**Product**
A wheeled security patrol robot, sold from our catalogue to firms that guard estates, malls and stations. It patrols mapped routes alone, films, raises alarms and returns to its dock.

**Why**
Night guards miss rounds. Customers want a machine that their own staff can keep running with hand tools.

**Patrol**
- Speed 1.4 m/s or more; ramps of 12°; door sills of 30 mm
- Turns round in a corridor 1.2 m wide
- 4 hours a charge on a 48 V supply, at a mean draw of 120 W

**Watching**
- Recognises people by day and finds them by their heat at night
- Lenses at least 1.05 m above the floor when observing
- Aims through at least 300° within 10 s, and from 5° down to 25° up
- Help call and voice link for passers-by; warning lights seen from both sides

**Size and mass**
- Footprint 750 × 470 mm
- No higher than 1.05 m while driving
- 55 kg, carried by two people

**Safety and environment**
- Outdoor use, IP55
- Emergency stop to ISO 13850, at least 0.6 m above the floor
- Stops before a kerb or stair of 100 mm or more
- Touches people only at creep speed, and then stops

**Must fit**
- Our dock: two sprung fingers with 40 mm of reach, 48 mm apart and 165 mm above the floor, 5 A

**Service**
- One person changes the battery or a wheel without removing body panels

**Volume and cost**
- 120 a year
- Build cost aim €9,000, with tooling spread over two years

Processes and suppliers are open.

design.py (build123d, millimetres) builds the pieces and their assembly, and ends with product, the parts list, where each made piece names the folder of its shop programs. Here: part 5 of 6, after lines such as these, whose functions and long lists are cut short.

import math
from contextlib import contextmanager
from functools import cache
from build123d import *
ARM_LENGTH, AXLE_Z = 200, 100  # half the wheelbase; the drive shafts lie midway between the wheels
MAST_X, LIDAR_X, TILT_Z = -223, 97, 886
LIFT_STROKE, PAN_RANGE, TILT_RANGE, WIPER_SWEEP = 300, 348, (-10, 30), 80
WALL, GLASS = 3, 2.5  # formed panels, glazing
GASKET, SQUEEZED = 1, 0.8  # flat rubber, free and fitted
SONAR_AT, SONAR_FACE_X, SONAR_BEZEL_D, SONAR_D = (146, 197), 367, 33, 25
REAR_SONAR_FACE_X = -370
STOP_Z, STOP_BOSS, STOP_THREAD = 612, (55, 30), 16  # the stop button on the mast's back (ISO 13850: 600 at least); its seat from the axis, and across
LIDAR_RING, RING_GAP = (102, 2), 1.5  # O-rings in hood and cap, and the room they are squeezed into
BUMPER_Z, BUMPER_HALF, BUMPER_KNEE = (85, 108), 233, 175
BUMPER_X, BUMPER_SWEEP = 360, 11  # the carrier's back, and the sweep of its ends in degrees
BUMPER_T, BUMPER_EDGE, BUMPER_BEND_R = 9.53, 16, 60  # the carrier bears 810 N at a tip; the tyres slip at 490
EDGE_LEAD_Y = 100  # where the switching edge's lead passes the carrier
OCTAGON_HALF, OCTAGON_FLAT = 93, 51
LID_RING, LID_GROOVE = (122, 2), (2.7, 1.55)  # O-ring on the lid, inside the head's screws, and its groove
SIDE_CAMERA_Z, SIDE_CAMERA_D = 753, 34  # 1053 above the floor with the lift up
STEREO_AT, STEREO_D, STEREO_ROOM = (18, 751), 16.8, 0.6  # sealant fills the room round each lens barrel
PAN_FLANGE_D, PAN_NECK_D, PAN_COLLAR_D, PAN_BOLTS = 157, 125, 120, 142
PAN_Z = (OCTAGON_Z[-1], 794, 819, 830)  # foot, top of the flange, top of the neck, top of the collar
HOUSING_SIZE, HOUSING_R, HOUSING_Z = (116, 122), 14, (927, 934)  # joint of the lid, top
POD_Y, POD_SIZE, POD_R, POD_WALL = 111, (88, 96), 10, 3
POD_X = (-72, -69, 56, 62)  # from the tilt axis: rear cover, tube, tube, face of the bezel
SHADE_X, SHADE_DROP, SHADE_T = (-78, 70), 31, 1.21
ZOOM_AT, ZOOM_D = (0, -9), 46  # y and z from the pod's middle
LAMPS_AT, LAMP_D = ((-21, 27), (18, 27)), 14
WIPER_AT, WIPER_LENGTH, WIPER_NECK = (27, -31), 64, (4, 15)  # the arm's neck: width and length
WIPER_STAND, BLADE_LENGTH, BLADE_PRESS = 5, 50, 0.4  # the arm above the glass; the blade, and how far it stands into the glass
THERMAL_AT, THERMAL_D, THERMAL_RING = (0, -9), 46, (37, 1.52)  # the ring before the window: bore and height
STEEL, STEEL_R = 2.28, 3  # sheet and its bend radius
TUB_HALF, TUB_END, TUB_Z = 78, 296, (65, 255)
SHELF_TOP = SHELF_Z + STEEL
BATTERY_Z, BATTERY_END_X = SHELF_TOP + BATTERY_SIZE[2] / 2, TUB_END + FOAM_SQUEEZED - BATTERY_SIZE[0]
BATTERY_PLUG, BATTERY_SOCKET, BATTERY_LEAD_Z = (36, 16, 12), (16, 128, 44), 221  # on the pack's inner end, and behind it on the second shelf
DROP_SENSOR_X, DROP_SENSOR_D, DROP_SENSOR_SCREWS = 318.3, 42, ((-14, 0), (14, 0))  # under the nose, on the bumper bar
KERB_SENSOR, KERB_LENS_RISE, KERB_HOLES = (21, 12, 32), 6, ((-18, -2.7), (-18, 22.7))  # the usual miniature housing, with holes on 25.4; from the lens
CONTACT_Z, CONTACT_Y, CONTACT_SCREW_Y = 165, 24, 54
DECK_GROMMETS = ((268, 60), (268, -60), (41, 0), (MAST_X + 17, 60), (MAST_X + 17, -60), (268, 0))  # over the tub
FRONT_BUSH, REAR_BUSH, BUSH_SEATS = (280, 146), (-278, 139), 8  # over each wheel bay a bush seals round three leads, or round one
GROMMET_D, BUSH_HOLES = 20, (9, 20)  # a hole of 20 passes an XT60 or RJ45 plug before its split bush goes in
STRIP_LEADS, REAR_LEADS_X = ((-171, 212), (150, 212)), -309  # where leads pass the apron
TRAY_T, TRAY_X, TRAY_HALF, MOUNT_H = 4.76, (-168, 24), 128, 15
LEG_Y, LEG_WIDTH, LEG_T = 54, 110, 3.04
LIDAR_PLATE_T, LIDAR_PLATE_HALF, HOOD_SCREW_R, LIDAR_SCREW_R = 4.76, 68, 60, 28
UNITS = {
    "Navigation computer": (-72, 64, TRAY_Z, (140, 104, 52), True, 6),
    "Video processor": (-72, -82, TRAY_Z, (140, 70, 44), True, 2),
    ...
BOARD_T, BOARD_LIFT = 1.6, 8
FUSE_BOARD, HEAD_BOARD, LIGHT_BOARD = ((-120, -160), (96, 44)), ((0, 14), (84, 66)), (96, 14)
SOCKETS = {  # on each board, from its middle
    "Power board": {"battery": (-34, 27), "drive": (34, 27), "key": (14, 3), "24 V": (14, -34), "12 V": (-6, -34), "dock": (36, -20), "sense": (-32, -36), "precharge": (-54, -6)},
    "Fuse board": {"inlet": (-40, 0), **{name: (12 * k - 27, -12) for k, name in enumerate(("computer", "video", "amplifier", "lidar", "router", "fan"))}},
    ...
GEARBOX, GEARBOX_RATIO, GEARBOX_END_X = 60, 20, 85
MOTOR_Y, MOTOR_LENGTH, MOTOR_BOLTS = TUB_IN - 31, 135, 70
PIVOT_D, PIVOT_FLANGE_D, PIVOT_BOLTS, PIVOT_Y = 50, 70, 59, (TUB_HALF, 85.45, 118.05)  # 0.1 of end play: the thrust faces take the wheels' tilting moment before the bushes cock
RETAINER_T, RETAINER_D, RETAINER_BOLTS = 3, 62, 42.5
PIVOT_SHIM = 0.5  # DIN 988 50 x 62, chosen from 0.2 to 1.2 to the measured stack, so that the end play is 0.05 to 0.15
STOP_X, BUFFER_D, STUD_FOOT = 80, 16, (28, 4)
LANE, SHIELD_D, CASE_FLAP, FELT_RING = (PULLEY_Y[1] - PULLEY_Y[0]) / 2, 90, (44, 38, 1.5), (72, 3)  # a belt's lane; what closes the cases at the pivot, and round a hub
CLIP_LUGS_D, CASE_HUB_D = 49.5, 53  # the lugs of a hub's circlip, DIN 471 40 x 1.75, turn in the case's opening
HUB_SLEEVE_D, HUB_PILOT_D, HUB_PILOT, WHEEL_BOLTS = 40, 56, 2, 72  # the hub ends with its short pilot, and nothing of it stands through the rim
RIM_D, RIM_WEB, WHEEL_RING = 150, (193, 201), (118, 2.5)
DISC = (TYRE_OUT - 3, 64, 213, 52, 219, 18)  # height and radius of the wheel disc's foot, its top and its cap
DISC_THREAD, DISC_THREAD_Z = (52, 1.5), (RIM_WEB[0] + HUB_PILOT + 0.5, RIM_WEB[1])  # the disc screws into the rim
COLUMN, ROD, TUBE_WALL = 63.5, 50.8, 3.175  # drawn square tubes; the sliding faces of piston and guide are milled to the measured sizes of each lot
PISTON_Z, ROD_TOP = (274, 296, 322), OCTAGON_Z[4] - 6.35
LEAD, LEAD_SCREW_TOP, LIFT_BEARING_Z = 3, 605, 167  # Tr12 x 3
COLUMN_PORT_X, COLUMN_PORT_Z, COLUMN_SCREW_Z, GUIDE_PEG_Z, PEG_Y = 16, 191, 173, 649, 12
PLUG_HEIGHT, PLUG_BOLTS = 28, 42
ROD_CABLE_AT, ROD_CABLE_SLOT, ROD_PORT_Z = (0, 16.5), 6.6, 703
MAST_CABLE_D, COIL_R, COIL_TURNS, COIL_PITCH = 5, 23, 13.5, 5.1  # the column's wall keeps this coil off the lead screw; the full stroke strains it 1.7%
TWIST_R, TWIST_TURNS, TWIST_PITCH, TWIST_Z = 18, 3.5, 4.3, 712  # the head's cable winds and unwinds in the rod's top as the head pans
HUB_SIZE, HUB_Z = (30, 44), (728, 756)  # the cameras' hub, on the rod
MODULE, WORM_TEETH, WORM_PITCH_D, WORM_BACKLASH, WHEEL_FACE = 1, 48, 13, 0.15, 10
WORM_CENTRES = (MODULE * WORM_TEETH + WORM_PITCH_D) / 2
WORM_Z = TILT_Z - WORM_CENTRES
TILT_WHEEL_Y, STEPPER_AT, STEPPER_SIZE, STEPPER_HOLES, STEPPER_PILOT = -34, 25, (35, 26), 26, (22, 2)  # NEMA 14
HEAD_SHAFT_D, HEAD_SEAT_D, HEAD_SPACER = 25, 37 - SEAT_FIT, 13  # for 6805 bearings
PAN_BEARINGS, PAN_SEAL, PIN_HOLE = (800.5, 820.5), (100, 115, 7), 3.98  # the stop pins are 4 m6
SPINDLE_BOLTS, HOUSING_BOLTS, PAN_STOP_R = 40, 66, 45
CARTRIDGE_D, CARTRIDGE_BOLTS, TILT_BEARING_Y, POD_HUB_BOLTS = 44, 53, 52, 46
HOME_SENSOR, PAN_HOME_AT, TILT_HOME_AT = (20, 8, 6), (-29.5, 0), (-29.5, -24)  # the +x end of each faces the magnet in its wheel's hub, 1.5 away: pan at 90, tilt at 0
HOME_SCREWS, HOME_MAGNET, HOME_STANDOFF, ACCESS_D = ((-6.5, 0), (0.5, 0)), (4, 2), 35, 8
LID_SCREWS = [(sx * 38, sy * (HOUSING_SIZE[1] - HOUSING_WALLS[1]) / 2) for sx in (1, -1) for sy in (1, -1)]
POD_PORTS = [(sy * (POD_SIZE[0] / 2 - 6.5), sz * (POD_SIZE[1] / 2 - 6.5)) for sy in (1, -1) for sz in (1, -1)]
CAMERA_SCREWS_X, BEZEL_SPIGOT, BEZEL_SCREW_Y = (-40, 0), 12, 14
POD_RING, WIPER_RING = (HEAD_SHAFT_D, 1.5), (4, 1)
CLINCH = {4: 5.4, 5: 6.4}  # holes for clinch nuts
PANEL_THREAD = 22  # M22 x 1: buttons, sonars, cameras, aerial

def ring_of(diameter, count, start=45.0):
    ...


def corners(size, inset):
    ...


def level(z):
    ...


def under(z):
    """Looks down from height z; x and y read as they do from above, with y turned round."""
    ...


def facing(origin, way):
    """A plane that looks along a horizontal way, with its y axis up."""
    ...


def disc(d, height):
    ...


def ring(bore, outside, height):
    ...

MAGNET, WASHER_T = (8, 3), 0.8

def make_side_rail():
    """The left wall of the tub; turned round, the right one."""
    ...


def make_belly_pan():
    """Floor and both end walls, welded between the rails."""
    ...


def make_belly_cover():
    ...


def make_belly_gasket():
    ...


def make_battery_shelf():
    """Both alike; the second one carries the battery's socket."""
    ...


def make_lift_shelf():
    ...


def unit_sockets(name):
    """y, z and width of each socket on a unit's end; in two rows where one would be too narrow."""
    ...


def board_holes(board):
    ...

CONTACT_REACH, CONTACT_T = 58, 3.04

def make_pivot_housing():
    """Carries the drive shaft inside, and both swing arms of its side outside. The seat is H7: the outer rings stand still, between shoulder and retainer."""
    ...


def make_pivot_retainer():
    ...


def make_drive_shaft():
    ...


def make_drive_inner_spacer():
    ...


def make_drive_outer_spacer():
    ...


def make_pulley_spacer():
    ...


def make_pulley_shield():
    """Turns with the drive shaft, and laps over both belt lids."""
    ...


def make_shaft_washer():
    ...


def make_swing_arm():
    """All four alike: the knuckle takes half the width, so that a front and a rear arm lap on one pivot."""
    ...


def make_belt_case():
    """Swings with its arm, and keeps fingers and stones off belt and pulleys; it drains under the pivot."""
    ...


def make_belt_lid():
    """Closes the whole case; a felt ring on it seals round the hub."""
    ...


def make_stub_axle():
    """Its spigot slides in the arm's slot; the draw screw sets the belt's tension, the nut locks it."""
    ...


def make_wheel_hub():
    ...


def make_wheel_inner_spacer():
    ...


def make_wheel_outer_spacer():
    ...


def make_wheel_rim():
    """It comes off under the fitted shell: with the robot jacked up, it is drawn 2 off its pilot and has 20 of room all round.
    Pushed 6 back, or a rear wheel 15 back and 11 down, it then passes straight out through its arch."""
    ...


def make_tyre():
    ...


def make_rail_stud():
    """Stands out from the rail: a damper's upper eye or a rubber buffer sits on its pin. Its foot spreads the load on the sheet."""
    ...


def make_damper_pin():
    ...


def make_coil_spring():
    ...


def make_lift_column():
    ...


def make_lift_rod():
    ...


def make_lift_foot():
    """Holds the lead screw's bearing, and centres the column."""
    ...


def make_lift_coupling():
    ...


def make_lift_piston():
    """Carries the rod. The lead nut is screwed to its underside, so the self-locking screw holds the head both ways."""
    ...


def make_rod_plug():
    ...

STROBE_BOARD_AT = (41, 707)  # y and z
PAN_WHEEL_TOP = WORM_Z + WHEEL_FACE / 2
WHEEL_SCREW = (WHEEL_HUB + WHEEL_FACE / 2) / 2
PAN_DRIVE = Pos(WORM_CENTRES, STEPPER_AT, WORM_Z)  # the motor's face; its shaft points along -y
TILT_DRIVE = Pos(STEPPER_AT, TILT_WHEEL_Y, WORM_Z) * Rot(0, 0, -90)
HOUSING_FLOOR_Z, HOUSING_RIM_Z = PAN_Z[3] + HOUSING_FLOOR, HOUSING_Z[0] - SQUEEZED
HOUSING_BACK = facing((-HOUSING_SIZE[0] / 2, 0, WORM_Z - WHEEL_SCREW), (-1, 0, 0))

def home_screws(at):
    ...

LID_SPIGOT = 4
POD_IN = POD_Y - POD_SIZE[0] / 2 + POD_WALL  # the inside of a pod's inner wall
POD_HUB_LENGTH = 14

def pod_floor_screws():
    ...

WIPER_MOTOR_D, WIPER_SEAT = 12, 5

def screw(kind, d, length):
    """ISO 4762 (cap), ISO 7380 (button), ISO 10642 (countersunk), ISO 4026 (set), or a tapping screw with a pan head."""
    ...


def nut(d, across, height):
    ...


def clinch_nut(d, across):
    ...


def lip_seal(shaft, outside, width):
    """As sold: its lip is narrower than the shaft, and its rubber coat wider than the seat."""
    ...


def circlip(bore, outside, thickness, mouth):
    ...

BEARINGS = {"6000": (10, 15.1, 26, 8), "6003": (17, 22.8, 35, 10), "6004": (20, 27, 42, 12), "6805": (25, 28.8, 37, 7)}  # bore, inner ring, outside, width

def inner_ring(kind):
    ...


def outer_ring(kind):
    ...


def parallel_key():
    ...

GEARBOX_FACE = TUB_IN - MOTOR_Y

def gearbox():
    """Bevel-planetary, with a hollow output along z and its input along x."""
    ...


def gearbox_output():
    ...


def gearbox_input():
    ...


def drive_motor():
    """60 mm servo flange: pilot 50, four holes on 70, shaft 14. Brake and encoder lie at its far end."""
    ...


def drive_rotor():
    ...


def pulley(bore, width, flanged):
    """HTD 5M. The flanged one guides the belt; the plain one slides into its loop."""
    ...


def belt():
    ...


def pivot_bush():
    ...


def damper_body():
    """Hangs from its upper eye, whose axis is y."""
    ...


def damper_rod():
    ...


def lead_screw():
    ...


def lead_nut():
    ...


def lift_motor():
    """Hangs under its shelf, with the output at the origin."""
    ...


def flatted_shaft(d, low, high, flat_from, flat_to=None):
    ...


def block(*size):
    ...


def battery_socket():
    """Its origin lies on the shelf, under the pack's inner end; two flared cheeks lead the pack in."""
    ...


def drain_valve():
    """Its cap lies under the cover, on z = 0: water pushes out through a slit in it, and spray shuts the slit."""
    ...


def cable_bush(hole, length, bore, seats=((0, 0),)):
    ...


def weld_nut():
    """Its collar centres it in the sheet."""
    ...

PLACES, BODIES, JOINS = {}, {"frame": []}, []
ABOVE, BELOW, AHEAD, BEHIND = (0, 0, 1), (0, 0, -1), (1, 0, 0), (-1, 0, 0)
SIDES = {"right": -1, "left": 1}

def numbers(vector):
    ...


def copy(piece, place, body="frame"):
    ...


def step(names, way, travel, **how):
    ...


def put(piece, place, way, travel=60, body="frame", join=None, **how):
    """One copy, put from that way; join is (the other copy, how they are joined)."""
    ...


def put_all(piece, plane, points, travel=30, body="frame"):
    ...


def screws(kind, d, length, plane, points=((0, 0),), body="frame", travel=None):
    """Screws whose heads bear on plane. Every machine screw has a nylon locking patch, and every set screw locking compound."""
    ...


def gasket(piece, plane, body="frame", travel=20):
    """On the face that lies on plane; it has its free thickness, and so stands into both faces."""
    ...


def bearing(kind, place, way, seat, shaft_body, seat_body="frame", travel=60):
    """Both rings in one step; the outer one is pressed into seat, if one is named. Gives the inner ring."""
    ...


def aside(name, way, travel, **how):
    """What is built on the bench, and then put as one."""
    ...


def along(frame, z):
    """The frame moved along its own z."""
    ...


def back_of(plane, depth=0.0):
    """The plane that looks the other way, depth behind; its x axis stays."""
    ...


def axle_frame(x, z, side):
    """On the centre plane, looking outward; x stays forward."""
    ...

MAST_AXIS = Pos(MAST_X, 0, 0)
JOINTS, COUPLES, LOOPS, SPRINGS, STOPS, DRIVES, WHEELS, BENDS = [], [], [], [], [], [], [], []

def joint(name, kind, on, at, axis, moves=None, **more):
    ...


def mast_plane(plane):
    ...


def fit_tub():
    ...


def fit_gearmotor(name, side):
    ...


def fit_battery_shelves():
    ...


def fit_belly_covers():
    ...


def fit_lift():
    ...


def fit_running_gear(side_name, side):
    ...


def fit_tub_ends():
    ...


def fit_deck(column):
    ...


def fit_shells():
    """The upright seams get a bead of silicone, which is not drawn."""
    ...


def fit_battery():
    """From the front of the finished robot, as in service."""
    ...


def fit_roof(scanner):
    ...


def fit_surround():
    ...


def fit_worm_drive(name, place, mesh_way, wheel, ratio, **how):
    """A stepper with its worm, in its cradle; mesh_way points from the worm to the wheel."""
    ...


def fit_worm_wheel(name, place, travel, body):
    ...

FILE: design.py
def fit_head():
    at = lambda z: mast_plane(level(z))
    joint("pan", "hinge", "lift", (MAST_X, 0, PAN_Z[2]), ABOVE, range=[-PAN_RANGE / 2, PAN_RANGE / 2])
    joint("tilt", "hinge", "pan", (MAST_X, 0, TILT_Z), (0, -1, 0), range=list(TILT_RANGE))
    base = put("Pan base", MAST_AXIS, ABOVE, 15, "lift")
    screws("countersunk", 5, 20, at(PAN_Z[1]), ring_of(PAN_BOLTS, 4), "lift")
    put("Stop pin", MAST_AXIS * Pos(-PAN_STOP_R, 0, PAN_Z[0] + 0.5), ABOVE, 35, "lift", join=(base, "press"))
    put("Pan seal", at(PAN_Z[2] - PAN_SEAL[2] - 0.5), ABOVE, 12, "lift", join=(base, "press"))
    spindle = put("Pan spindle", MAST_AXIS, ABOVE, 35, "lift")
    screws("countersunk", 4, 8, at(PAN_Z[1] + 4), ring_of(SPINDLE_BOLTS, 4), "lift")
    with aside("pan collar", ABOVE, 70):
        collar = put("Pan collar", MAST_AXIS, None, body="pan")
        bearing("6805", at(PAN_BEARINGS[0]), BELOW, collar, "lift", "pan", 15)
        put("Head inner spacer", at(PAN_BEARINGS[1] - HEAD_SPACER), ABOVE, 30, "lift")
        bearing("6805", at(PAN_BEARINGS[1]), ABOVE, collar, "lift", "pan", 15)
        put("Stop pin", MAST_AXIS * Pos(PAN_STOP_R, 0, PAN_Z[1] + 8), BELOW, 12, "pan", join=(collar, "press"))
    housing = put("Head housing", MAST_AXIS, ABOVE, 40, "pan")  # on flange sealant, like the tilt cartridges and the pods' hubs
    screws("countersunk", 4, 12, at(HOUSING_FLOOR_Z), ring_of(HOUSING_BOLTS, 4), "pan")
    fit_worm_drive("tilt", TILT_DRIVE, ABOVE, "Worm wheel-2", -WORM_TEETH, way=ABOVE)
    put("Head inner spacer", at(PAN_BEARINGS[1] + 7), ABOVE, 110, "lift")
    pan_wheel = fit_worm_wheel("pan", at(WORM_Z), 100, "lift")
    screws("set", 5, 6, facing((MAST_X + 0.8 - HEAD_SHAFT_D / 2 - 6, 0, WORM_Z - WHEEL_SCREW), BEHIND), body="lift", travel=50)
    put("Blanking plug", mast_plane(HOUSING_BACK), BEHIND, 10, "pan", join=(housing, "press"))
    put("Shaft circlip 25", at(PAN_WHEEL_TOP), ABOVE, 100, "lift", join=(spindle, "snap"))
    fit_worm_drive("pan", PAN_DRIVE, BEHIND, pan_wheel, WORM_TEETH, path=[[4, 0, 0], [0, 0, 110]])
    put_all("Board spacer", at(HOUSING_FLOOR_Z), home_screws(PAN_HOME_AT), 100, "pan")
    put("Home sensor", MAST_AXIS * Pos(*PAN_HOME_AT, HOUSING_FLOOR_Z + BOARD_LIFT), None, body="pan", path=[[-8, 0, 0], [0, 0, 100]])
    screws("button", 3, 18, at(HOUSING_FLOOR_Z + BOARD_LIFT + HOME_SENSOR[2]), home_screws(PAN_HOME_AT), "pan")

    axis = axle_frame(MAST_X, TILT_Z, 1)
    fit_worm_wheel("tilt", Plane(along(axis, TILT_WHEEL_Y).origin, x_dir=BELOW, z_dir=(0, -1, 0)), 80, "tilt")
    shaft = put("Tilt shaft", axis, (0, 1, 0), 160, "tilt")
    put("Head inner spacer", along(axis, -TILT_BEARING_Y), (0, -1, 0), 50, "tilt")
    put("Shaft circlip 25", Plane(along(axis, TILT_BEARING_Y - 1.2).origin, x_dir=BELOW, z_dir=axis.z_dir), ABOVE, 60, "tilt", join=(shaft, "snap"))
    for side in SIDES.values():
        frame = Plane((MAST_X, 0, TILT_Z), x_dir=(-side, 0, 0), z_dir=(0, side, 0))
        with aside(f"tilt cartridge {side + 2}", frame.z_dir, 40):
            cartridge = put("Tilt cartridge", frame, None, body="pan")
            JOINS.append([bearing("6805", along(frame, TILT_BEARING_Y), -frame.z_dir, cartridge, "tilt", "pan", 15), shaft, "press"])
            put("Lip seal", along(frame, HOUSING_SIZE[1] / 2 + 0.5), frame.z_dir, 10, "pan", join=(cartridge, "press"))
        screws("countersunk", 3, 10, along(frame, HOUSING_SIZE[1] / 2 + 5), ring_of(CARTRIDGE_BOLTS, 3, 90), "pan")
    screws("set", 5, 6, Plane((MAST_X, TILT_WHEEL_Y + WHEEL_SCREW, TILT_Z + HEAD_SHAFT_D / 2 - 0.8 + 6)), body="tilt")
    gasket("Head gasket", at(HOUSING_RIM_Z), "pan")
    with aside("head lid", ABOVE, 55):
        put("Head lid", MAST_AXIS, None, body="pan")
        ceiling = mast_plane(under(HOUSING_Z[0] - LID_SPIGOT))
        points = [(x, -y) for x, y in board_holes(HEAD_BOARD)]
        put_all("Short board spacer", ceiling, points, 10, "pan")
        put("Head board", along(ceiling, 5).location * Pos(HEAD_BOARD[0][0], -HEAD_BOARD[0][1]), BELOW, 20, "pan")
        screws("cap", 3, 12, along(ceiling, 5 + BOARD_T), points, "pan")
        home = [(x, -y) for x, y in home_screws(TILT_HOME_AT)]
        put_all("Long spacer", ceiling, home, 10, "pan")
        put_all("Home sensor", along(ceiling, HOME_STANDOFF), [(TILT_HOME_AT[0], -TILT_HOME_AT[1])], 20, "pan")
        screws("cap", 3, 45, along(ceiling, HOME_STANDOFF + HOME_SENSOR[2]), home, "pan")
    screws("button", 3, 8, at(HOUSING_Z[0] + 2.5), LID_SCREWS, "pan")
    fit_pod("Thermal", -1)
    fit_pod("Zoom", 1)


def fit_pod(kind, side):
    middle = Pos(MAST_X, side * POD_Y, TILT_Z)
    hub, face = along(axle_frame(MAST_X, TILT_Z, side), POD_IN), Plane(middle * Plane.YZ.offset(POD_X[3]).location)
    spot = lambda at, depth: Plane(face.location * Pos(*at, -depth))
    with aside(f"{kind.lower()} pod", hub.z_dir, 30):
        tube = put(f"{kind} pod", middle, None, body="tilt")
        put("Pod hub", hub, BEHIND, 110, "tilt")
        put("Pod O-ring", along(hub, -POD_RING[1] / 2), -hub.z_dir, 10, "tilt", join=(tube, "press"))
        screws("countersunk", 3, 8, back_of(hub, POD_WALL), ring_of(POD_HUB_BOLTS, 3, 0), "tilt")
        with aside(f"{kind.lower()} bezel", AHEAD, 45):
            bezel = put(f"{kind} bezel", face, None, body="tilt", join=(tube, "glue"))
            put(f"{kind} window", spot(ZOOM_AT if side > 0 else THERMAL_AT, 3), AHEAD, 10, "tilt", join=(bezel, "glue"))
            if side < 0:
                put("Thermal ring", spot(THERMAL_AT, 1), AHEAD, 10, "tilt", join=(bezel, "glue"))
            else:
                for at in LAMPS_AT:
                    put("Infrared lamp", spot(at, 20), AHEAD, 25, "tilt", join=(bezel, "glue"))
                put("Wiper O-ring", spot(WIPER_AT, WIPER_SEAT - 0.7 * WIPER_RING[1]), BEHIND, 20, "tilt", join=(bezel, "press"))
                motor = [copy("Wiper motor", back_of(spot(WIPER_AT, WIPER_SEAT)), "tilt"), copy("Wiper shaft", spot(WIPER_AT, 0).location * Rot(0, 0, 180), "wiper")]
                step(motor, BEHIND, 30)
                JOINS.append([motor[0], bezel, "glue"])
                with aside("wiper", AHEAD, 12):
                    arm = put("Wiper arm", spot(WIPER_AT, -WIPER_STAND), None, body="wiper")
                    put("Wiper blade", spot((WIPER_AT[0], WIPER_AT[1] + WIPER_LENGTH - 27), BLADE_PRESS), BEHIND, 8, "wiper", join=(arm, "glue"))  # 1 N on the glass: 0.03 N m at the shaft
                screws("set", 2, 4, Plane(spot((WIPER_AT[0], WIPER_AT[1] - 5.5), -WIPER_STAND - 2.38).origin, z_dir=BELOW), body="wiper")
                joint("wiper", "hinge", "tilt", spot(WIPER_AT, 0).origin, AHEAD, range=[0, WIPER_SWEEP])
                DRIVES.append({"joint": "wiper", "by": motor, "rated": 0.15, "peak": 0.3, "speed": 160})
        put(f"{kind} camera", middle, BEHIND, 135, "tilt")
        screws("countersunk", 3, 8, Plane(middle * under(-POD_SIZE[1] / 2).location), pod_floor_screws(), "tilt")
    screws("set", 5, 8, facing(along(hub, POD_HUB_LENGTH - 5).origin + Vector(0.8 - HEAD_SHAFT_D / 2 - 8, 0, 0), BEHIND), body="tilt")
    back = Plane(middle * facing((POD_X[1], 0, 0), BEHIND).location)
    gasket("Pod gasket", along(back, -SQUEEZED), "tilt")
    put("Pod back", back, BEHIND, 10, "tilt")
    screws("button", 3, 10, along(back, 3.04), POD_PORTS, "tilt")
    put("Sunshade", middle * Pos(sum(SHADE_X) / 2, 0, 0) * Rot(0, 0, 90 - 90 * side), (0, side * 0.7071, 0.7071), 30, "tilt", join=(tube, "glue"))


@cache
def lay_out():
    fit_tub()
    for name, side in SIDES.items():
        fit_gearmotor(name, side)
    fit_battery_shelves()
    column = fit_lift()
    fit_belly_covers()
    for name, side in SIDES.items():
        fit_running_gear(name, side)
    fit_tub_ends()
    scanner = fit_deck(column)
    fit_shells()
    fit_roof(scanner)
    fit_surround()
    fit_head()
    fit_battery()


def placed(piece, shape):
    return [place * shape for place in PLACES[piece]]

# ================================================================ cables
CABLES = []
LOOM_Z = 345  # the loom is laced into bundles and tied to legs and column; here each lead runs straight above the units, in five layers


def bent(d, corners, body="frame"):
    """Points and directions along straights that are joined by bends of a good three diameters; a name among the corners is the body from there on."""
    stations = []
    for corner in corners:
        if isinstance(corner, str):
            body = corner
        else:
            stations.append((body, Vector(corner)))
    legs = [b - a for (_, a), (_, b) in zip(stations, stations[1:])]
    points = [(*stations[0], legs[0])]
    for (body, corner), before, after in zip(stations[1:], legs, legs[1:]):
        run = 3.05 * d * math.tan(math.radians(before.get_angle(after)) / 2)
        points += [(body, corner - before.normalized() * run, before), (body, corner + after.normalized() * run, after)]
    points.append((*stations[-1], legs[-1]))
    return [[body, [round(v, 2) for v in at], numbers(way.normalized())] for body, at, way in points]


def cable(d, *corners, finish="black rubber"):
    CABLES.append({"d": d, "finish": finish, "through": bent(d, corners)})


def pair(d, body, *corners):
    """Two single cores side by side."""
    for shift, finish in ((0.45 * d, "red rubber"), (-0.45 * d, "black rubber")):
        cable(d, body, *(c if isinstance(c, str) else Vector(c) + Vector(shift, shift, shift) for c in corners), finish=finish)


def over_the_units(start, end):
    """From the last corner of start up into the loom, past the lidar's legs, and down to the last corner of end."""
    z = LOOM_Z + 6 * (len(CABLES) % 5)
    a, b = (Vector(*tuple(lead[-1])[:2], z) for lead in (start, end))
    corners, clear = [a], LEG_WIDTH / 2 + 11
    for y in sorted((LEG_Y, -LEG_Y), key=lambda y: abs(y - a.Y)):
        here = corners[-1]
        if (here.Y - y) * (b.Y - y) < 0 and abs(x := here.X + (b.X - here.X) * (y - here.Y) / (b.Y - here.Y) - LIDAR_X) < clear + 30:
            beside = min(here, b, key=lambda p: p.X * x)
            if (beside.X - LIDAR_X) * math.copysign(1, x) < clear - 8:
                corners.append(Vector(LIDAR_X + math.copysign(clear, x), y + math.copysign(8, beside.Y - y), z))
    return [*start, *corners, b, *end[::-1]]


def loom(d, start, end, finish="black rubber"):
    lead = lambda port: port(d) if callable(port) else port
    cable(d, *over_the_units(lead(start), lead(end)), finish=finish)


def unit_port(name, k):
    """A lead out of a unit's socket, far enough for its bend."""
    x, y, z, (length, _, _), _, _ = UNITS[name]
    across, up, _ = unit_sockets(name)[k]
    at = Vector(x + length / 2 + 4, y + across, z + up)
    return lambda d: [at, at + Vector(3.05 * d + 0.5, 0, 0)]


def board_port(name, socket):
    return [(PLACES[name][0] * Pos(*SOCKETS[name][socket], BOARD_T)).position]


def lead_from(piece, k, at, *then):
    """From a point of a copy, in its own coordinates, on by these moves."""
    corners = [(PLACES[piece][k] * Pos(*at)).position]
    for move in then:
        corners.append(corners[-1] + (Vector(move) if isinstance(move, tuple) else Plane(PLACES[piece][k]).z_dir * move))
    return corners


def front_seat(side, k):
    """x and y of a seat in a front deck bush: ahead (0), outboard (1) or inboard (2)."""
    dx, dy = ring_of(BUSH_SEATS, 3, 0)[k]
    return FRONT_BUSH[0] + dx, side * (FRONT_BUSH[1] + dy)


def wire_power():
    power, fuses = (lambda socket, name=name: board_port(name, socket) for name in ("Power board", "Fuse board"))
    plug_x = BATTERY_END_X - BATTERY_SOCKET[0] / 2
    loom(7, [(plug_x, 0, SHELF_TOP + BATTERY_SOCKET[2]), (plug_x, 0, BATTERY_LEAD_Z), (*DECK_GROMMETS[5], BATTERY_LEAD_Z)], power("battery"), "red rubber")
    loom(7, power("drive"), unit_port("Contactor", 0), "red rubber")
    loom(7, unit_port("Contactor", 2), unit_port("Servo drive", 0), "red rubber")
    for volts in ("24 V", "12 V"):
        loom(4, power(volts), unit_port(f"Converter {volts}", 0), "red rubber")
    loom(4, unit_port("Converter 24 V", 1), board_port("Chassis board", "inlet"), "red rubber")
    loom(4, unit_port("Converter 12 V", 1), fuses("inlet"), "red rubber")
    cable(4, *over_the_units(power("key"), [(-170, 0, LOOM_Z)])[:-1], (-170, 58, 365), *lead_from("Main switch", 0, (0, 0, -28), -40)[::-1], finish="red rubber")
    for side in SIDES.values():
        x, y = DECK_GROMMETS[3][0] - 5, side * DECK_GROMMETS[3][1]
        start = [(-TUB_END - CONTACT_REACH, side * CONTACT_Y, CONTACT_Z), (-278, side * CONTACT_Y, CONTACT_Z), (-278, y, 225), (x, y, 225)]
        loom(3, start, power("dock"), "red rubber")
    for socket, unit in (("computer", "Navigation computer"), ("video", "Video processor"), ("amplifier", "Audio amplifier"), ("router", "Cellular router")):
        loom(3, fuses(socket), unit_port(unit, 0))
    loom(3, fuses("lidar"), lead_from("Lidar", 0, (0, -3, -12)))
    cable(3, *fuses("fan"), (*tuple(fuses("fan")[0])[:2], LOOM_Z + 30), *lead_from("Fan", 0, (0, 0, 20), 30)[::-1])


def wire_chassis():
    chassis = lambda socket: board_port("Chassis board", socket)
    motor_x = GEARBOX_END_X + MOTOR_LENGTH + 10
    for k, side in enumerate(SIDES.values()):
        for d, rise, (dx, dy), socket in ((6, 10, (3, -2), 2 + k), (4, -10, (-4, 3), 4 + k)):  # power; encoder
            x, y, z = DECK_GROMMETS[0][0] + dx, side * (DECK_GROMMETS[0][1] + dy), AXLE_Z + rise
            loom(d, [(motor_x, side * MOTOR_Y, z), (motor_x + 8, side * MOTOR_Y, z), (x, y, z)], unit_port("Servo drive", socket), "orange rubber" if rise > 0 else "green rubber")
        loom(2.5, lead_from("Drive motor", k, (0, 14, -MOTOR_LENGTH - 10), -10) + [(DECK_GROMMETS[0][0] - 3.5, side * (DECK_GROMMETS[0][1] - 4), AXLE_Z)], chassis(f"brake {k + 1}"), "yellow rubber")
    loom(4, lead_from("Lift motor", 0, (107, 0, -19), (25, 0, 0)) + [(-91, 0, 238), (*DECK_GROMMETS[2], 238)], chassis("lift"))
    loom(2, lead_from("Limit switch", 0, (6, 4, 3)), chassis("limit 1"))
    loom(2, lead_from("Limit switch", 1, (0, -4, 3)), chassis("limit 2"))
    for socket, unit, k, d in (("drive", "Servo drive", 1, 4), ("computer", "Navigation computer", 1, 3), ("switch", "Ethernet switch", 0, 3), ("relay", "Safety relay", 0, 4), ("mast", "Ethernet switch", 5, 2.5)):
        loom(d, chassis(socket), unit_port(unit, k))
    loom(3, chassis("sense"), board_port("Power board", "sense"))
    for k in range(4):
        loom(3, lead_from("Sonar", k, (0, 0, -28), front_seat(1, 0)[0] + 34 - SONAR_FACE_X if k < 2 else REAR_SONAR_FACE_X + 34 - REAR_LEADS_X), chassis(f"sonar {k + 1}"), "grey rubber")
    x, z, beside = TUB_END + 4, TUB_Z[0] + 9, TUB_HALF + 14  # under the bumper bar, clear of the hatch's tongues, and up beside the tub
    start = math.sqrt((DROP_SENSOR_D / 2) ** 2 - (DROP_SENSOR_X - x) ** 2)
    loom(3, [(x, start, z), (x, beside, z), (x - 20, beside, z), (x - 20, beside, 165), (*front_seat(1, 1), 165)], chassis("drop"), "grey rubber")
    loom(3, lead_from("Climate sensor", 0, (0, 0, 18)), chassis("climate"), "grey rubber")
    loom(3, lead_from("Help button", 0, (0, 0, -28), -12), chassis("help"), "grey rubber")
    for k in range(6):
        start = lead_from("Light board", k, (0, 0, 0), -22 if k < 2 else -18)
        if k >= 2:  # under the side brackets, through the apron, and in over the deck
            (x, y), side = STRIP_LEADS[k % 2], math.copysign(1, start[1].Y)
            start += [(x, side * y, start[1].Z), (x, side * y, 300), (x, side * 172, 300)]
        loom(2, start, chassis(f"light {k + 1}"), "white rubber")


def wire_stop_circuit():
    """The safety relay's sockets: chassis board, stop button, front edge, rear edge, contactor's coil and mirror contact; speed, field and muting inputs, torque off and release key, precharge, front and rear kerb sensors."""
    relay = lambda k: unit_port("Safety relay", k)
    for k, unit, socket in ((4, "Contactor", 1), (4, "Contactor", 3), (5, "Servo drive", 6), (5, "Navigation computer", 5), (6, "Servo drive", 7)):
        loom(3, relay(k), unit_port(unit, socket), "yellow rubber")
    for end in (board_port("Power board", "precharge"), unit_port("Contactor", 2)):
        loom(3, relay(7), end, "red rubber")
    x = MAST_X - STOP_BOSS[0] + 14
    loom(3, [(x, 0, STOP_Z - STOP_THREAD / 2), (x, 0, 450), (x, -46, 405)], relay(1), "yellow rubber")
    loom(3, lead_from("Release switch", 0, (0, 0, -28), -15), relay(6), "yellow rubber")
    run_x, z = DROP_SENSOR_X, sum(BUMPER_Z) / 2
    loom(3, [(BUMPER_X + BUMPER_T, -EDGE_LEAD_Y, z), (run_x, -EDGE_LEAD_Y, z), (run_x, -EDGE_LEAD_Y, 165), (*front_seat(-1, 1), 165)], relay(2), "yellow rubber")
    loom(3, [(-BUMPER_X - BUMPER_T, EDGE_LEAD_Y, z), (REAR_LEADS_X, EDGE_LEAD_Y, z)], relay(3), "yellow rubber")
    top = (-KERB_SENSOR[0] / 2, 0, KERB_SENSOR[2] - KERB_LENS_RISE)
    for k, side in enumerate(SIDES.values()):
        loom(3, lead_from("Kerb sensor", k, top, 12) + [(*front_seat(side, 2), 150)], relay(8), "yellow rubber")
        loom(3, lead_from("Kerb sensor", k + 2, top, 12) + [(REAR_BUSH[0], -side * REAR_BUSH[1], 150)], relay(9), "yellow rubber")

def wire_data():
    switch = lambda k: unit_port("Ethernet switch", k)
    for k, (unit, socket) in enumerate((("Video processor", 1), ("Navigation computer", 2), ("Cellular router", 1)), 1):
        loom(4, switch(k), unit_port(unit, socket), "blue rubber")
    loom(4, switch(4), lead_from("Lidar", 0, (0, 3, -12)), "blue rubber")
    loom(3, unit_port("Navigation computer", 3), lead_from("Aerial", 0, (0, 0, -28)))
    loom(3, unit_port("Audio amplifier", 0), unit_port("Navigation computer", 4), "grey rubber")
    for end in (lead_from("Speaker", 0, (0, 0, 24)), lead_from("Microphone", 0, (0, 0, 5.5))):
        pair(1.2, "frame", *over_the_units(unit_port("Audio amplifier", 0)(1.2), end))


def wire_mast():
    at = lambda x, y, z: (MAST_X + x, y, z)

    def helix(radius, turns, pitch, start, z, hand):
        """Quarter turns about the mast's axis, from the angle start."""
        angles = [math.radians(start + 90 * hand * k) for k in range(round(4 * turns) + 1)]
        return [[numbers(at(radius * math.cos(a), radius * math.sin(a), z + k * pitch / 4)), numbers((-hand * math.sin(a), hand * math.cos(a), pitch / radius / math.tau))] for k, a in enumerate(angles)]

    port = [at(COLUMN_PORT_X, COLUMN / 2 - TUBE_WALL, COLUMN_PORT_Z), at(COLUMN_PORT_X, DECK_GROMMETS[3][1] - 1, COLUMN_PORT_Z)]
    down = over_the_units(unit_port("Ethernet switch", 5)(MAST_CABLE_D), port)
    coil = [["frame" if k < 2 * COIL_TURNS else "lift", *point] for k, point in enumerate(helix(COIL_R, COIL_TURNS, COIL_PITCH, 0, COLUMN_PORT_Z, -1))]
    hub_x, (hub_low, hub_top) = ROD / 2 + HUB_SIZE[0], HUB_Z
    up = [at(*ROD_CABLE_AT, PISTON_Z[0] + 2), at(*ROD_CABLE_AT, LEAD_SCREW_TOP + 15), at(-10, -4, 660), at(-10, -4, ROD_PORT_Z), at(hub_x - 8, -4, ROD_PORT_Z), at(hub_x - 8, -4, hub_low)]
    CABLES.append({"d": MAST_CABLE_D, "finish": "blue rubber", "through": bent(MAST_CABLE_D, down) + coil + bent(MAST_CABLE_D, up, "lift")})

    camera_back, side_y = OCTAGON_HALF - 28, HUB_SIZE[1] / 2
    for side in SIDES.values():
        cable(2.5, "lift", *(at(x, side * y, SIDE_CAMERA_Z) for x, y in ((46, side_y), (46, 50), (0, 50), (0, camera_back))))
        pair(1.2, "lift", *(at(x, side * y, z) for x, y, z in ((0, *STROBE_BOARD_AT), (0, 29, STROBE_BOARD_AT[1]), (0, 29, 733), (36, 29, 733), (36, side_y, 733))))
    cable(2.5, "lift", *(at(x, y, SIDE_CAMERA_Z - 4) for x, y in ((34, side_y), (34, 36), (-48, 36), (-48, 0), (-camera_back, 0))))
    cable(2.5, "lift", at(hub_x, 0, STEREO_AT[1]), at(OCTAGON_HALF - WALL - 18, 0, STEREO_AT[1]))

    head = lambda socket: board_port("Head board", socket)[0]
    below = lambda socket, z: (head(socket).X, head(socket).Y, z)
    over_wheel = PAN_WHEEL_TOP + 8
    into_rod = bent(4, [at(hub_x - 14, 5, hub_low), at(hub_x - 14, 5, ROD_PORT_Z + 2), at(0, 5, ROD_PORT_Z + 2)], "lift")
    twist = [[at(-12, -6.5, ROD_PORT_Z + 6), (0, -1, 0.2)], *helix(TWIST_R, TWIST_TURNS, TWIST_PITCH, -90, TWIST_Z, 1), [at(-12, 6, TWIST_Z + 19), (0, -1, 0.4)], [at(-3, -3, TWIST_Z + 31), (0.5, -0.2, 1)]]
    to_board = bent(4, [at(0, -3, ROD_TOP - PLUG_HEIGHT / 2), at(0, -3, over_wheel), below("inlet", over_wheel), head("inlet")], "pan")
    CABLES.append({"d": 4, "finish": "blue rubber", "through": into_rod + [["lift", numbers(point), numbers(way)] for point, way in twist] + to_board})
    for axis, motor in (("pan", at(WORM_CENTRES, STEPPER_AT + 8, WORM_Z + STEPPER_SIZE[0] / 2)), ("tilt", at(STEPPER_AT + 8, TILT_WHEEL_Y + 10, WORM_Z + STEPPER_SIZE[0] / 2))):
        cable(3, "pan", motor, (*motor[:2], 882), below(axis, 902), head(axis))
    for axis, (x, y), z, turn_z in (("pan", PAN_HOME_AT, HOUSING_FLOOR_Z + BOARD_LIFT + 3, 868), ("tilt", TILT_HOME_AT, HOUSING_Z[0] - LID_SPIGOT - HOME_STANDOFF - 3, 902)):
        cable(1.5, "pan", at(x - HOME_SENSOR[0] / 2, y, z), at(-46, y, z), at(-46, y, turn_z), below(f"{axis} home", turn_z), head(f"{axis} home"), finish="grey rubber")
    for socket, camera_y in (("zoom", POD_Y - 24), ("thermal", 22 - POD_Y)):
        cable(3, "pan", head(socket), below(socket, TILT_Z), "tilt", at(-2, head(socket).Y, TILT_Z), at(-2, camera_y, TILT_Z))
    gap_y = POD_IN + POD_HUB_LENGTH + 1.5
    for k, (x, (y, z)) in enumerate([(POD_X[3] - 20, lamp) for lamp in LAMPS_AT] + [(POD_X[3] - WIPER_SEAT - 26, (WIPER_AT[0] + dy, WIPER_AT[1] + dz)) for dy, dz in ((-4, 0), (0, -4))]):
        lane, lead, d = ((4.6, pair, 1), (2.4, pair, 1), (-2.6, pair, 1), (-5, cable, 1.5))[k]  # two lamps, the wiper's motor, its sensor
        lead(d, "pan", head("zoom") + Vector(0, 3 + k, 0), (head("zoom").X, head("zoom").Y + 3 + k, TILT_Z + lane), "tilt", at(2, head("zoom").Y + 3 + k, TILT_Z + lane), at(2, gap_y, TILT_Z + lane),
              at(24, gap_y, TILT_Z + lane), at(24, gap_y if k else gap_y - 4, TILT_Z + z), at(24, POD_Y + y, TILT_Z + z), at(x, POD_Y + y, TILT_Z + z))


def wire():
    for harness in (wire_power, wire_chassis, wire_stop_circuit, wire_data, wire_mast):
        harness()
    return CABLES


# ================================================================ what each piece is
def made(material, finish, **more):
    return {"material": material, "finish": finish, **more}


def bought(name, finish, grams=None, **more):
    return {"bought": name, "finish": finish, **({"grams": grams} if grams else {}), **more}


def thread(d, start, end, male=False, pitch=None):
    return {"male": male, "d": d, "pitch": pitch or {2: 0.4, 3: 0.5, 4: 0.7, 5: 0.8, 6: 1, 8: 1.25, 10: 1.5}[d], "from": numbers(start), "to": numbers(end)}


def tapped(plane, points, d, depth, pitch=None):
    return [thread(d, plane.from_local_coords((*p, 0)), plane.from_local_coords((*p, -depth)), pitch=pitch) for p in points]


def panel_thread(behind=28):
    return {"threads": [thread(PANEL_THREAD, (0, 0, 0), (0, 0, -behind), True, 1)]}


WHITE, BLUE, BLACK, SMOKE = "#f2f2f2 paint", "#4a6488 paint", "#262626 paint", "#1d1d20 plastic"
S235, ALU, ALU_SHEET, STAINLESS, POM = "mild steel S235", "aluminium 6061-T6", "aluminium 5052-H32", "stainless steel 303", "acetal (POM)"
MADE = {
    **dict.fromkeys(["Side shell right", "Side shell left", "Nose panel", "Tail panel"], made("ABS", WHITE)),
    **dict.fromkeys(["Hood", "Rear deck", "Back panel"], made("ABS", BLUE)),
    **dict.fromkeys(["Windscreen", "Side window"], made("PC", SMOKE)),
    "Hatch": made("PETG", WHITE),
    "Hatch tongue": made("PETG", "dark grey plastic"),
    "Mast cover": made("ASA", BLUE),
    **dict.fromkeys(["Lidar plinth", "Lidar cap"], made("PETG", BLUE)),
    "Surround housing": made("ASA", BLACK),
    "Surround lid": made("ASA", BLACK),
    **dict.fromkeys(["Hatch frame", "Hood saddle", "Side bracket", "Nose bracket", "Tail bracket", "Contact block", "Pillar right", "Pillar left", "Kerb bracket right", "Kerb bracket left"], made("ASA", "dark grey plastic")),
    **dict.fromkeys(["Front light left", "Front light right"], made("PETG", "#ffffff plastic")),
    **dict.fromkeys(["Front light strip", "Rear light strip"], made("PETG", "#00e8f0 plastic")),
    "Blue strobe lens": made("PETG", "#1830b8 plastic", folder="strobe_lens"),
    "Red strobe lens": made("PETG", "#d01818 plastic", folder="strobe_lens"),
    "Sonar bezel": made("ABS", WHITE),
    **dict.fromkeys(["Belly pan", "Side rail", "Rail stud"], made(S235, BLACK)),
    **dict.fromkeys(["Deck plate", "Electronics tray", "Lidar leg", "Lidar brace", "Window rail", "Lidar plate", "Head carrier", "Column collar", "Collar jaw", "Battery shelf", "Lift shelf"], made(ALU_SHEET, "aluminium")),
    **dict.fromkeys(["Belly cover", "Belt lid", "Pulley shield", "Thermal ring"], made(ALU_SHEET, BLACK)),
    "Belt case": made("ASA", "black plastic"),
    "Bumper carrier": made(ALU, "#303030 paint"),
    **dict.fromkeys(["Bumper bar", "Bumper post", "Swing arm", "Zoom bezel", "Thermal bezel"], made(ALU, BLACK)),
    **dict.fromkeys(["Pivot retainer", "Drive shaft", "Stub axle"], made("steel C45", "zinc steel")),
    "Pivot housing": made("steel C45", "nickel"),
    **dict.fromkeys(["Damper pin", "Shaft washer", "Lift coupling", "Worm", "Pan spindle", "Tilt shaft"], made(STAINLESS, "stainless steel")),
    **dict.fromkeys(["Drive inner spacer", "Drive outer spacer", "Wheel inner spacer", "Wheel outer spacer", "Head inner spacer", "Pulley spacer", "Lid sleeve", "Worm cradle", "Wheel hub", "Lift foot", "Rod plug", "Pod hub", "Tilt cartridge"], made(ALU, "aluminium")),
    "Wheel rim": made(ALU, BLACK, threads=[thread(DISC_THREAD[0], (0, 0, DISC_THREAD_Z[1]), (0, 0, DISC_THREAD_Z[0]), False, DISC_THREAD[1])]),
    "Wheel disc": made(POM, "#2b2b2b plastic", threads=[thread(DISC_THREAD[0], (0, 0, DISC_THREAD_Z[0]), (0, 0, DISC[0] - 2.5), True, DISC_THREAD[1])]),
    "Tyre": made("rubber NR", "black rubber"),
    "Coil spring": made("spring steel", "blackened steel"),
    "Charging contact": made("copper", "nickel"),
    **dict.fromkeys(["Lift column", "Lift rod"], made("aluminium 6063-T6", "aluminium")),
    **dict.fromkeys(["Lift piston", "Lift guide"], made(POM, "white plastic")),
    **dict.fromkeys(["Rod wiper", "Belly gasket", "Head gasket", "Pod gasket"], made("rubber EPDM", "black rubber")),
    **dict.fromkeys(["Splash apron", "Surround gasket", "Hatch gasket", "Battery gasket"], made("foam", "black rubber")),  # closed-cell EPDM
    "Nose filter": made("foam", "dark grey plastic"),  # open-cell PU
    **dict.fromkeys(["Pan base", "Pan collar", "Head housing", "Head lid"], made(ALU, WHITE)),
    **dict.fromkeys(["Zoom pod", "Thermal pod"], made("aluminium 6063-T6", WHITE)),
    **dict.fromkeys(["Pod back", "Sunshade", "Wiper arm", "Sill rail"], made(ALU_SHEET, WHITE)),
    "Worm wheel": made("phosphor bronze", "bronze"),
    **dict.fromkeys(SOCKETS, made("FR4", "green plastic")),  # all are conformally coated
}
GEARBOX_NAME, MOTOR_NAME = f"right-angle planetary gearbox 60, {GEARBOX_RATIO}:1, hollow shaft 14", "servo motor 48 V 250 W 3000 rpm (3600 at most) with brake and 1024-line encoder"
LIFT_MOTOR_NAME, LEAD_SCREW_NAME = "worm gear motor 24 V 30 W 470 rpm, 0.2 A idle, with Hall encoder", "lead screw Tr12x3 with machined end and bronze nut"
STEPPER_NAME, WIPER_NAME = "stepper motor NEMA 14, 0.14 N m, 0.8 A, shaft 5 x 41", "gear motor 12 mm, 24 V 1 W, with absolute angle sensor on its output"
DAMPER_NAME, BUTTON_NAME = "oil damper 116 mm, eye and clevis", "lit push button 22 mm, IP65, 24 V"
BOUGHT = {
    "Gearbox": bought(GEARBOX_NAME, "aluminium", 1500, threads=tapped(level(GEARBOX_FACE), ring_of(PIVOT_BOLTS, 4), 4, 12) + tapped(Plane.YZ.offset(GEARBOX_END_X), ring_of(MOTOR_BOLTS, 4), 4, 11)),
    "Gearbox output": bought(GEARBOX_NAME, "steel", 170),
    "Gearbox input": bought(GEARBOX_NAME, "steel", 110),
    "Drive motor": bought(MOTOR_NAME, "black paint", 1250),
    "Drive motor rotor": bought(MOTOR_NAME, "steel", 400),
    "Key": bought("parallel key DIN 6885 A 5x5x28", "steel", material="steel"),
    "Drive pulley": bought("pulley HTD 5M, 44 teeth, two flanges, bore 17 with keyway", "aluminium", 160),
    "Wheel pulley": bought("pulley HTD 5M, 44 teeth, 35 wide, no flanges, bore 40 with keyway", "aluminium", 205),
    "Felt ring": bought("self-adhesive felt ring 56 x 72 x 3", "dark grey plastic", material="felt"),
    "Case flap": bought("self-adhesive rubber flap 44 x 38 x 1.5, EPDM", "black rubber", material="rubber EPDM"),
    "Belt": bought("toothed belt HTD 620-5M-15", "black rubber", 36, material="rubber"),
    "Pivot bush": bought("flanged bush 50x55x14, PTFE-lined bronze, runs dry", "bronze", 62, material="bronze"),
    "Pivot shim": bought("shim ring DIN 988 50x62x0.5", "steel", material="steel"),
    "Thrust washer": bought("thrust washer 50x66x1, PTFE-lined bronze", "bronze", 12, material="bronze"),
    "Damper": bought(DAMPER_NAME, "blackened steel", 90, threads=[thread(PANEL_THREAD, (0, 0, -10), (0, 0, -40), True, 1)]),
    "Damper rod": bought(DAMPER_NAME, "chrome", 70),
    "Spring collar": bought("self-locking spring collar M22x1 with nylon insert", "aluminium", 9, threads=[thread(PANEL_THREAD, (0, 0, 0), (0, 0, 6), False, 1)]),
    "Rubber buffer": bought("rubber buffer 16x8x12", "black rubber", material="rubber"),
    "Lip seal": bought("lip seal 25x32x4 NBR", "black rubber", material="rubber NBR"),
    "Pan seal": bought("lip seal 100x115x7 NBR, without spring", "black rubber", material="rubber NBR"),
    "Bore circlip 26": bought("circlip DIN 472 26x1.2", "blackened steel", material="spring steel", flexible=True),
    "Bore circlip 42": bought("circlip DIN 472 42x1.75", "blackened steel", material="spring steel", flexible=True),
    "Shaft circlip 40": bought("circlip DIN 471 40x1.75", "blackened steel", material="spring steel", flexible=True),
    "Shaft circlip 25": bought("crescent circlip 25x1.2", "blackened steel", material="spring steel", flexible=True),
    "E-clip": {"bought": "DIN6799 6"},
    "Washer M10": bought("wide washer DIN 440 M10, 11x34x3", "zinc steel", material="steel"),
    "Weld nut": bought("weld nut DIN 929 M6", "steel", material="mild steel S235", threads=[thread(6, (0, 0, -0.7), (0, 0, 5))]),
    **{f"Clinch nut M{d}": {"bought": f"CLINCH M{d}"} for d in CLINCH},
    "Washer M4": {"bought": "ISO7089 M4"},
    "Sealing washer": {"bought": "NYLON M4"},
    **{f"{name} O-ring": {"bought": f"ORING {bore}x{cord}"} for name, (bore, cord) in dict(Wheel=WHEEL_RING, Lidar=LIDAR_RING, Lid=LID_RING, Pod=POD_RING, Wiper=WIPER_RING).items()},
    "Thrust bearing": bought("thrust ball bearing F5-10M, 5x10x4", "steel", 1.2),
    "Worm shim": bought("shim ring DIN 988 5x10x0.3", "steel", material="steel"),
    "Worm bush": bought("plain bush 5x7x5, sintered bronze", "bronze", material="bronze"),
    "Lock nut M5": {"bought": "ISO7040 M5"},
    "Lock nut M10": {"bought": "ISO7040 M10"},
    "Magnet": {"bought": "MAGNET 8x3"},
    "Home magnet": {"bought": "MAGNET 4x2"},
    "Stop pin": {"bought": "ISO2338 4x20"},
    "Retaining washer": bought("nylon retaining washer that keeps an M4 screw captive", "white plastic", material="PA6"),
    "Insert M4": {"bought": "INSERT M4x8"},
    **{f"Bearing {kind} {part} ring": {"bought": f"BEARING {kind}"} for kind in BEARINGS for part in ("inner", "outer")},
    "Lift motor": bought(LIFT_MOTOR_NAME, "zinc steel", 360),
    "Lift motor shaft": bought(LIFT_MOTOR_NAME, "steel", 20),
    "Lead screw": bought(LEAD_SCREW_NAME, "steel", 320),
    "Lead nut": bought(LEAD_SCREW_NAME, "bronze", 50),
    "Limit switch": bought("reed limit switch, closes at 4.5 mT", "black plastic", 5),
    "Home sensor": bought("Hall switch 5 V, sensing at its end face", "black plastic", 2),
    "Stepper motor": bought(STEPPER_NAME, "blackened steel", 122, threads=tapped(level(0), corners((STEPPER_HOLES,) * 2, 0), 3, 4.5)),
    "Stepper rotor": bought(STEPPER_NAME, "steel", 8),
    "Wiper motor": bought(WIPER_NAME, "zinc steel", 12),
    "Wiper shaft": bought(WIPER_NAME, "stainless steel", 3),
    "Wiper blade": bought("wiper blade 50 mm, EPDM lip on a bow spring, 1 N", "black rubber", material="rubber EPDM"),
    "Battery": bought("lithium battery pack 48 V 12 Ah with protection board and thermistor, sealed front", "dark grey plastic", 4500),
    "Battery socket": bought("floating blind-mate battery socket 60 V 40 A with guide cheeks", "black plastic", 110),
    "Navigation computer": bought("fanless navigation computer 12 V 35 W", "dark grey paint", 1100),
    "Video processor": bought("video processor 12 V 15 W", "dark grey paint", 520),
    "Audio amplifier": bought("audio amplifier 12 V 10 W", "black plastic", 90),
    "Servo drive": bought("two-channel servo drive 48 V 2 x 15 A, CAN, with two-channel safe torque off, brake chopper and encoder repeat output", "black paint", 450),
    "Converter 24 V": bought("DC converter 48 V to 24 V 5 A", "aluminium", 220),
    "Converter 12 V": bought("DC converter 48 V to 12 V 10 A", "aluminium", 220),
    "Cellular router": bought("4G and Wi-Fi router 12 V 5 W with built-in aerials", "dark grey paint", 200),
    "Ethernet switch": bought("Ethernet switch 24 V 3 W with one powered port", "dark grey paint", 170),
    "Safety relay": bought("programmable two-channel safety relay 24 V with speed and direction monitor, feedback and muting inputs and precharge contact", "#e0b010 plastic", 240),
    "Contactor": bought("DC contactor 48 V 50 A with mirror contact, coil 24 V", "black plastic", 190),
    "Lidar": bought("16-line lidar 12 V 9 W", "#141c38 plastic", 840, threads=tapped(under(0), ring_of(2 * LIDAR_SCREW_R, 3, 0), 4, 8)),
    "Sonar": bought("ultrasonic sensor M22, 5 V", "#383838 plastic", 25, **panel_thread()),
    "Surround camera": bought("wide-angle camera 2 MP, M22, 24 V 1 W", "#3a3a40 paint", 40, **panel_thread()),
    "Camera hub": bought("Ethernet camera hub 24 V 3 W with RS-485 and two lamp outputs", "black plastic", 45),
    "Stereo camera": bought("twin-lens camera 24 V 2 W", "black plastic", 45),
    "Zoom camera": bought("zoom block camera 2 MP 25x, 24 V 5 W", "dark grey paint", 330, threads=tapped(under(POD_WALL - POD_SIZE[1] / 2), [(x, 0) for x in CAMERA_SCREWS_X], 3, 8)),
    "Thermal camera": bought("thermal camera core with lens, 24 V 3 W", "dark grey paint", 220, threads=tapped(under(POD_WALL - POD_SIZE[1] / 2), [(x, 0) for x in CAMERA_SCREWS_X], 3, 8)),
    "Zoom window": bought("glass window 46 x 3", "#9a9a9a plastic", 15, material="glass"),
    "Thermal window": bought("germanium window 46 x 2", "#303030 plastic", 19, material="glass"),
    "Infrared lamp": bought("infrared lamp 14 mm, 24 V 1 W", "#d8d8d8 plastic", 6),
    "Drop sensor": bought("infrared drop sensor 5 V", "black plastic", 45),
    "Kerb sensor": bought("time-of-flight drop sensor 24 V 0.3 W with switching output, IP67", "black plastic", 22),
    "Speaker": bought("weatherproof speaker 8 ohm 10 W", "black plastic", 90),
    "Microphone": bought("microphone capsule 10 mm with IP67 membrane", "black plastic", 2),
    "Climate sensor": bought("temperature and humidity sensor 3.3 V", "white plastic", 30),
    "Aerial": bought("GNSS puck aerial, M22", "chrome", 70, **panel_thread()),
    "Help button": bought(BUTTON_NAME, "stainless steel", 50, **panel_thread()),
    "Help button ring": bought(BUTTON_NAME, "#f04040 plastic", 1),
    "Help button cap": bought(BUTTON_NAME, "white plastic", 2),
    "Stop button": bought("latching emergency stop button 16 mm, short body, two contacts, IP65", "#d01818 plastic", 18, threads=[thread(STOP_THREAD, (0, 0, 0), (0, 0, -17), True, 1)]),
    "Stop button nut": bought("panel nut M16x1", "zinc steel", 3, threads=[thread(STOP_THREAD, (0, 0, 0), (0, 0, 3), False, 1)]),
    "Release switch": bought("key switch 22 mm, two poles, 24 V, IP65; the key comes out only when it is off", "chrome", 45, **panel_thread()),
    "Main switch": bought("key switch 22 mm, 60 V 10 A, IP65", "chrome", 45, **panel_thread()),
    "Panel nut": bought("panel nut M22x1", "zinc steel", 6, threads=[thread(PANEL_THREAD, (0, 0, 0), (0, 0, 4), False, 1)]),
    "Fan": bought("fan 60 mm, 12 V 2 W", "black plastic", 55),
    "Fan filter": bought("washable filter mat 60 mm", "dark grey plastic", 2, material="foam"),
    "Fan cowl": bought("rain cowl for a 60 mm fan, holes on 50", "black plastic", material="ASA"),
    "Safety edge": bought("switching edge 23 x 16, EPDM, 470 long", "#343434 rubber", 150, material="rubber EPDM"),
    "Brow rest": bought("self-adhesive rubber buffer 22 x 9 x 7", "black rubber", material="rubber"),
    "Grommet": bought("split grommet for a 20 mm hole", "black rubber", material="rubber"),
    "Small cable bush": bought("split strain-relief bush, 9 mm hole, 3 mm cable", "black rubber", material="rubber"),
    "Cable bush": bought("split strain-relief bush, 20 mm hole, 5 mm cable", "black rubber", material="rubber"),
    "Drain valve": bought("one-way drain valve for an 8 mm hole, EPDM", "black rubber", material="rubber EPDM"),
    "Front deck bush": bought("split sealing bush, 20 mm hole, three 3 mm cables", "black rubber", material="rubber"),
    "Rear deck bush": bought("split sealing bush, 20 mm hole, 3 mm cable", "black rubber", material="rubber"),
    "Cable tie": bought("cable tie 3.6 mm", "black plastic", material="PA6"),
    "Mast tape": bought("self-adhesive foam tape 3 mm, EPDM", "black rubber", material="foam"),
    **dict.fromkeys(["Seam strip right", "Seam strip left"], bought("self-adhesive sealing strip 24 x 2, EPDM", "black rubber", material="rubber EPDM")),
    **dict.fromkeys(["Brow seal", "Corner seal right", "Corner seal left", "Screen seal right", "Screen seal left", "Window seal right", "Window seal left", "Deck seal right", "Deck seal left", "Tail seal"], bought("self-adhesive strip of soft EPDM foam, cut to length", "black rubber", material="foam")),
    "Blanking plug": bought("blanking plug for an 8 mm hole, EPDM", "white plastic", material="rubber EPDM"),
    "Long spacer": bought("aluminium spacer 3.2 x 6 x 35", "aluminium", material="aluminium 6061-T6"),
    "Large cable bush": bought("cable bush for a 20 mm hole", "black rubber", material="rubber"),
    "Rubber mount": bought("rubber mount 15 x 15, M4", "black rubber", 7, threads=[thread(4, (0, 0, 0), (0, 0, -4), True), thread(4, (0, 0, MOUNT_H), (0, 0, MOUNT_H - 6))]),
    "Board spacer": bought("nylon spacer 3.2 x 6 x 8", "white plastic", material="PA6"),
    "Short board spacer": bought("nylon spacer 3.2 x 6 x 5", "white plastic", material="PA6"),
}


if __name__ == "__main__":
    lay_out()
    assembly = Compound(children=[
        *placed("Belly pan", make_belly_pan()),  # Belly pan
        *placed("Weld nut", weld_nut()),  # Weld nut
        *placed("Clinch nut M4", clinch_nut(4, 7.9)),  # Clinch nut M4
        *placed("Side rail", make_side_rail()),  # Side rail
        *placed("Clinch nut M5", clinch_nut(5, 8.7)),  # Clinch nut M5
        *placed("Rail stud", make_rail_stud()),  # Rail stud
        *placed("Small cable bush", cable_bush(BUSH_HOLES[0], STEEL, 3.1)),  # Small cable bush
        *placed("Gearbox", gearbox()),  # Gearbox
        *placed("Gearbox output", gearbox_output()),  # Gearbox output
        *placed("Gearbox input", gearbox_input()),  # Gearbox input
        *placed("Drive motor", drive_motor()),  # Drive motor
        *placed("Drive motor rotor", drive_rotor()),  # Drive motor rotor
        *placed("Cap screw M4x16", screw("cap", 4, 16)),  # Cap screw M4x16
        *placed("Pivot housing", make_pivot_housing()),  # Pivot housing
        *placed("Drive shaft", make_drive_shaft()),  # Drive shaft
        *placed("Bearing 6003 inner ring", inner_ring("6003")),  # Bearing 6003 inner ring
        *placed("Bearing 6003 outer ring", outer_ring("6003")),  # Bearing 6003 outer ring
        *placed("Drive inner spacer", make_drive_inner_spacer()),  # Drive inner spacer
        *placed("Drive outer spacer", make_drive_outer_spacer()),  # Drive outer spacer
        *placed("Key", parallel_key()),  # Key
        *placed("Battery shelf", make_battery_shelf()),  # Battery shelf
        *placed("Battery socket", battery_socket()),  # Battery socket
        *placed("Button screw M5x8", screw("button", 5, 8)),  # Button screw M5x8
        *placed("Lift shelf", make_lift_shelf()),  # Lift shelf
        *placed("Lift foot", make_lift_foot()),  # Lift foot
        *placed("Bearing 6000 inner ring", inner_ring("6000")),  # Bearing 6000 inner ring
        *placed("Bearing 6000 outer ring", outer_ring("6000")),  # Bearing 6000 outer ring
        *placed("Bore circlip 26", circlip(22, 27.2, 1.2, 6)),  # Bore circlip 26
        *placed("Lead screw", lead_screw()),  # Lead screw
        *placed("Lift coupling", make_lift_coupling()),  # Lift coupling
        *placed("Set screw M4x5", screw("set", 4, 5)),  # Set screw M4x5
        *placed("Cap screw M5x10", screw("cap", 5, 10)),  # Cap screw M5x10
        *placed("Lift motor", lift_motor()),  # Lift motor
        *placed("Lift motor shaft", flatted_shaft(8, -29.9, 19, 8)),  # Lift motor shaft
        *placed("Cap screw M3x45", screw("cap", 3, 45)),  # Cap screw M3x45
        *placed("Set screw M4x6", screw("set", 4, 6)),  # Set screw M4x6
        *placed("Lift column", make_lift_column()),  # Lift column
        *placed("Cable bush", cable_bush(BUSH_HOLES[1], TUBE_WALL + 0.5, MAST_CABLE_D + 0.1)),  # Cable bush
        *placed("Button screw M5x10", screw("button", 5, 10)),  # Button screw M5x10
        *placed("Lift piston", make_lift_piston()),  # Lift piston
        *placed("Lead nut", lead_nut()),  # Lead nut
        *placed("Magnet", disc(*MAGNET)),  # Magnet
        *placed("Cable tie", ring(MAST_CABLE_D + 0.1, 9, 3.6)),  # Cable tie
        *placed("Lift rod", make_lift_rod()),  # Lift rod
        *placed("Rod plug", make_rod_plug()),  # Rod plug
        *placed("Countersunk screw M3x10", screw("countersunk", 3, 10)),  # Countersunk screw M3x10
        *placed("Limit switch", block(20, 8, 6)),  # Limit switch
        *placed("Belly gasket", make_belly_gasket()),  # Belly gasket
        *placed("Belly cover", make_belly_cover()),  # Belly cover
        *placed("Drain valve", drain_valve()),  # Drain valve
        *placed("Button screw M4x8", screw("button", 4, 8)),  # Button screw M4x8
        *placed("Rubber buffer", ring(8, BUFFER_D, 12)),  # Rubber buffer
        *placed("E-clip", circlip(6, 12, 0.7, 5.3)),  # E-clip
        *placed("Swing arm", make_swing_arm()),  # Swing arm
        *placed("Pivot bush", pivot_bush()),  # Pivot bush
        *placed("Stub axle", make_stub_axle()),  # Stub axle
        *placed("Washer M10", ring(11, 34, 3)),  # Washer M10
        *placed("Lock nut M10", nut(10, 16, 11.4)),  # Lock nut M10
        *placed("Cap screw M5x30", screw("cap", 5, 30)),  # Cap screw M5x30
        *placed("Damper", damper_body()),  # Damper
        *placed("Damper rod", damper_rod()),  # Damper rod
        *placed("Coil spring", make_coil_spring()),  # Coil spring
        *placed("Spring collar", ring(PANEL_THREAD, 35, 6)),  # Spring collar
        *placed("Damper pin", make_damper_pin()),  # Damper pin
        *placed("Thrust washer", ring(PIVOT_D + 0.1, 66, 1)),  # Thrust washer
        *placed("Pivot shim", ring(PIVOT_D + 0.1, RETAINER_D, PIVOT_SHIM)),  # Pivot shim
        *placed("Pivot retainer", make_pivot_retainer()),  # Pivot retainer
        *placed("Countersunk screw M3x8", screw("countersunk", 3, 8)),  # Countersunk screw M3x8
        *placed("Belt case", make_belt_case()),  # Belt case
        *placed("Button screw M4x20", screw("button", 4, 20)),  # Button screw M4x20
        *placed("Case flap", block(*CASE_FLAP)),  # Case flap
        *placed("Pulley spacer", make_pulley_spacer()),  # Pulley spacer
        *placed("Drive pulley", pulley(17, LANE, True)),  # Drive pulley
        *placed("Pulley shield", make_pulley_shield()),  # Pulley shield
        *placed("Shaft washer", make_shaft_washer()),  # Shaft washer
        *placed("Cap screw M6x16", screw("cap", 6, 16)),  # Cap screw M6x16
        *placed("Wheel hub", make_wheel_hub()),  # Wheel hub
        *placed("Bearing 6004 inner ring", inner_ring("6004")),  # Bearing 6004 inner ring
        *placed("Bearing 6004 outer ring", outer_ring("6004")),  # Bearing 6004 outer ring
        *placed("Wheel inner spacer", make_wheel_inner_spacer()),  # Wheel inner spacer
        *placed("Wheel outer spacer", make_wheel_outer_spacer()),  # Wheel outer spacer
        *placed("Bore circlip 42", circlip(37, 44.5, 1.75, 8)),  # Bore circlip 42
        *placed("Lip seal", lip_seal(25, 32, 4)),  # Lip seal
        *placed("Felt ring", ring(HUB_PILOT_D - 0.4, *FELT_RING)),  # Felt ring
        *placed("Wheel pulley", pulley(HUB_SLEEVE_D, 2 * LANE, False)),  # Wheel pulley
        *placed("Shaft circlip 40", circlip(37.5, CLIP_LUGS_D, 1.75, 6)),  # Shaft circlip 40
        *placed("Belt", belt()),  # Belt
        *placed("Belt lid", make_belt_lid()),  # Belt lid
        *placed("Tapping screw 3.5x9.5", screw("tapping", 3.5, 9.5)),  # Tapping screw 3.5x9.5
        *placed("Wheel rim", make_wheel_rim()),  # Wheel rim
        *placed("Tyre", make_tyre()),  # Tyre
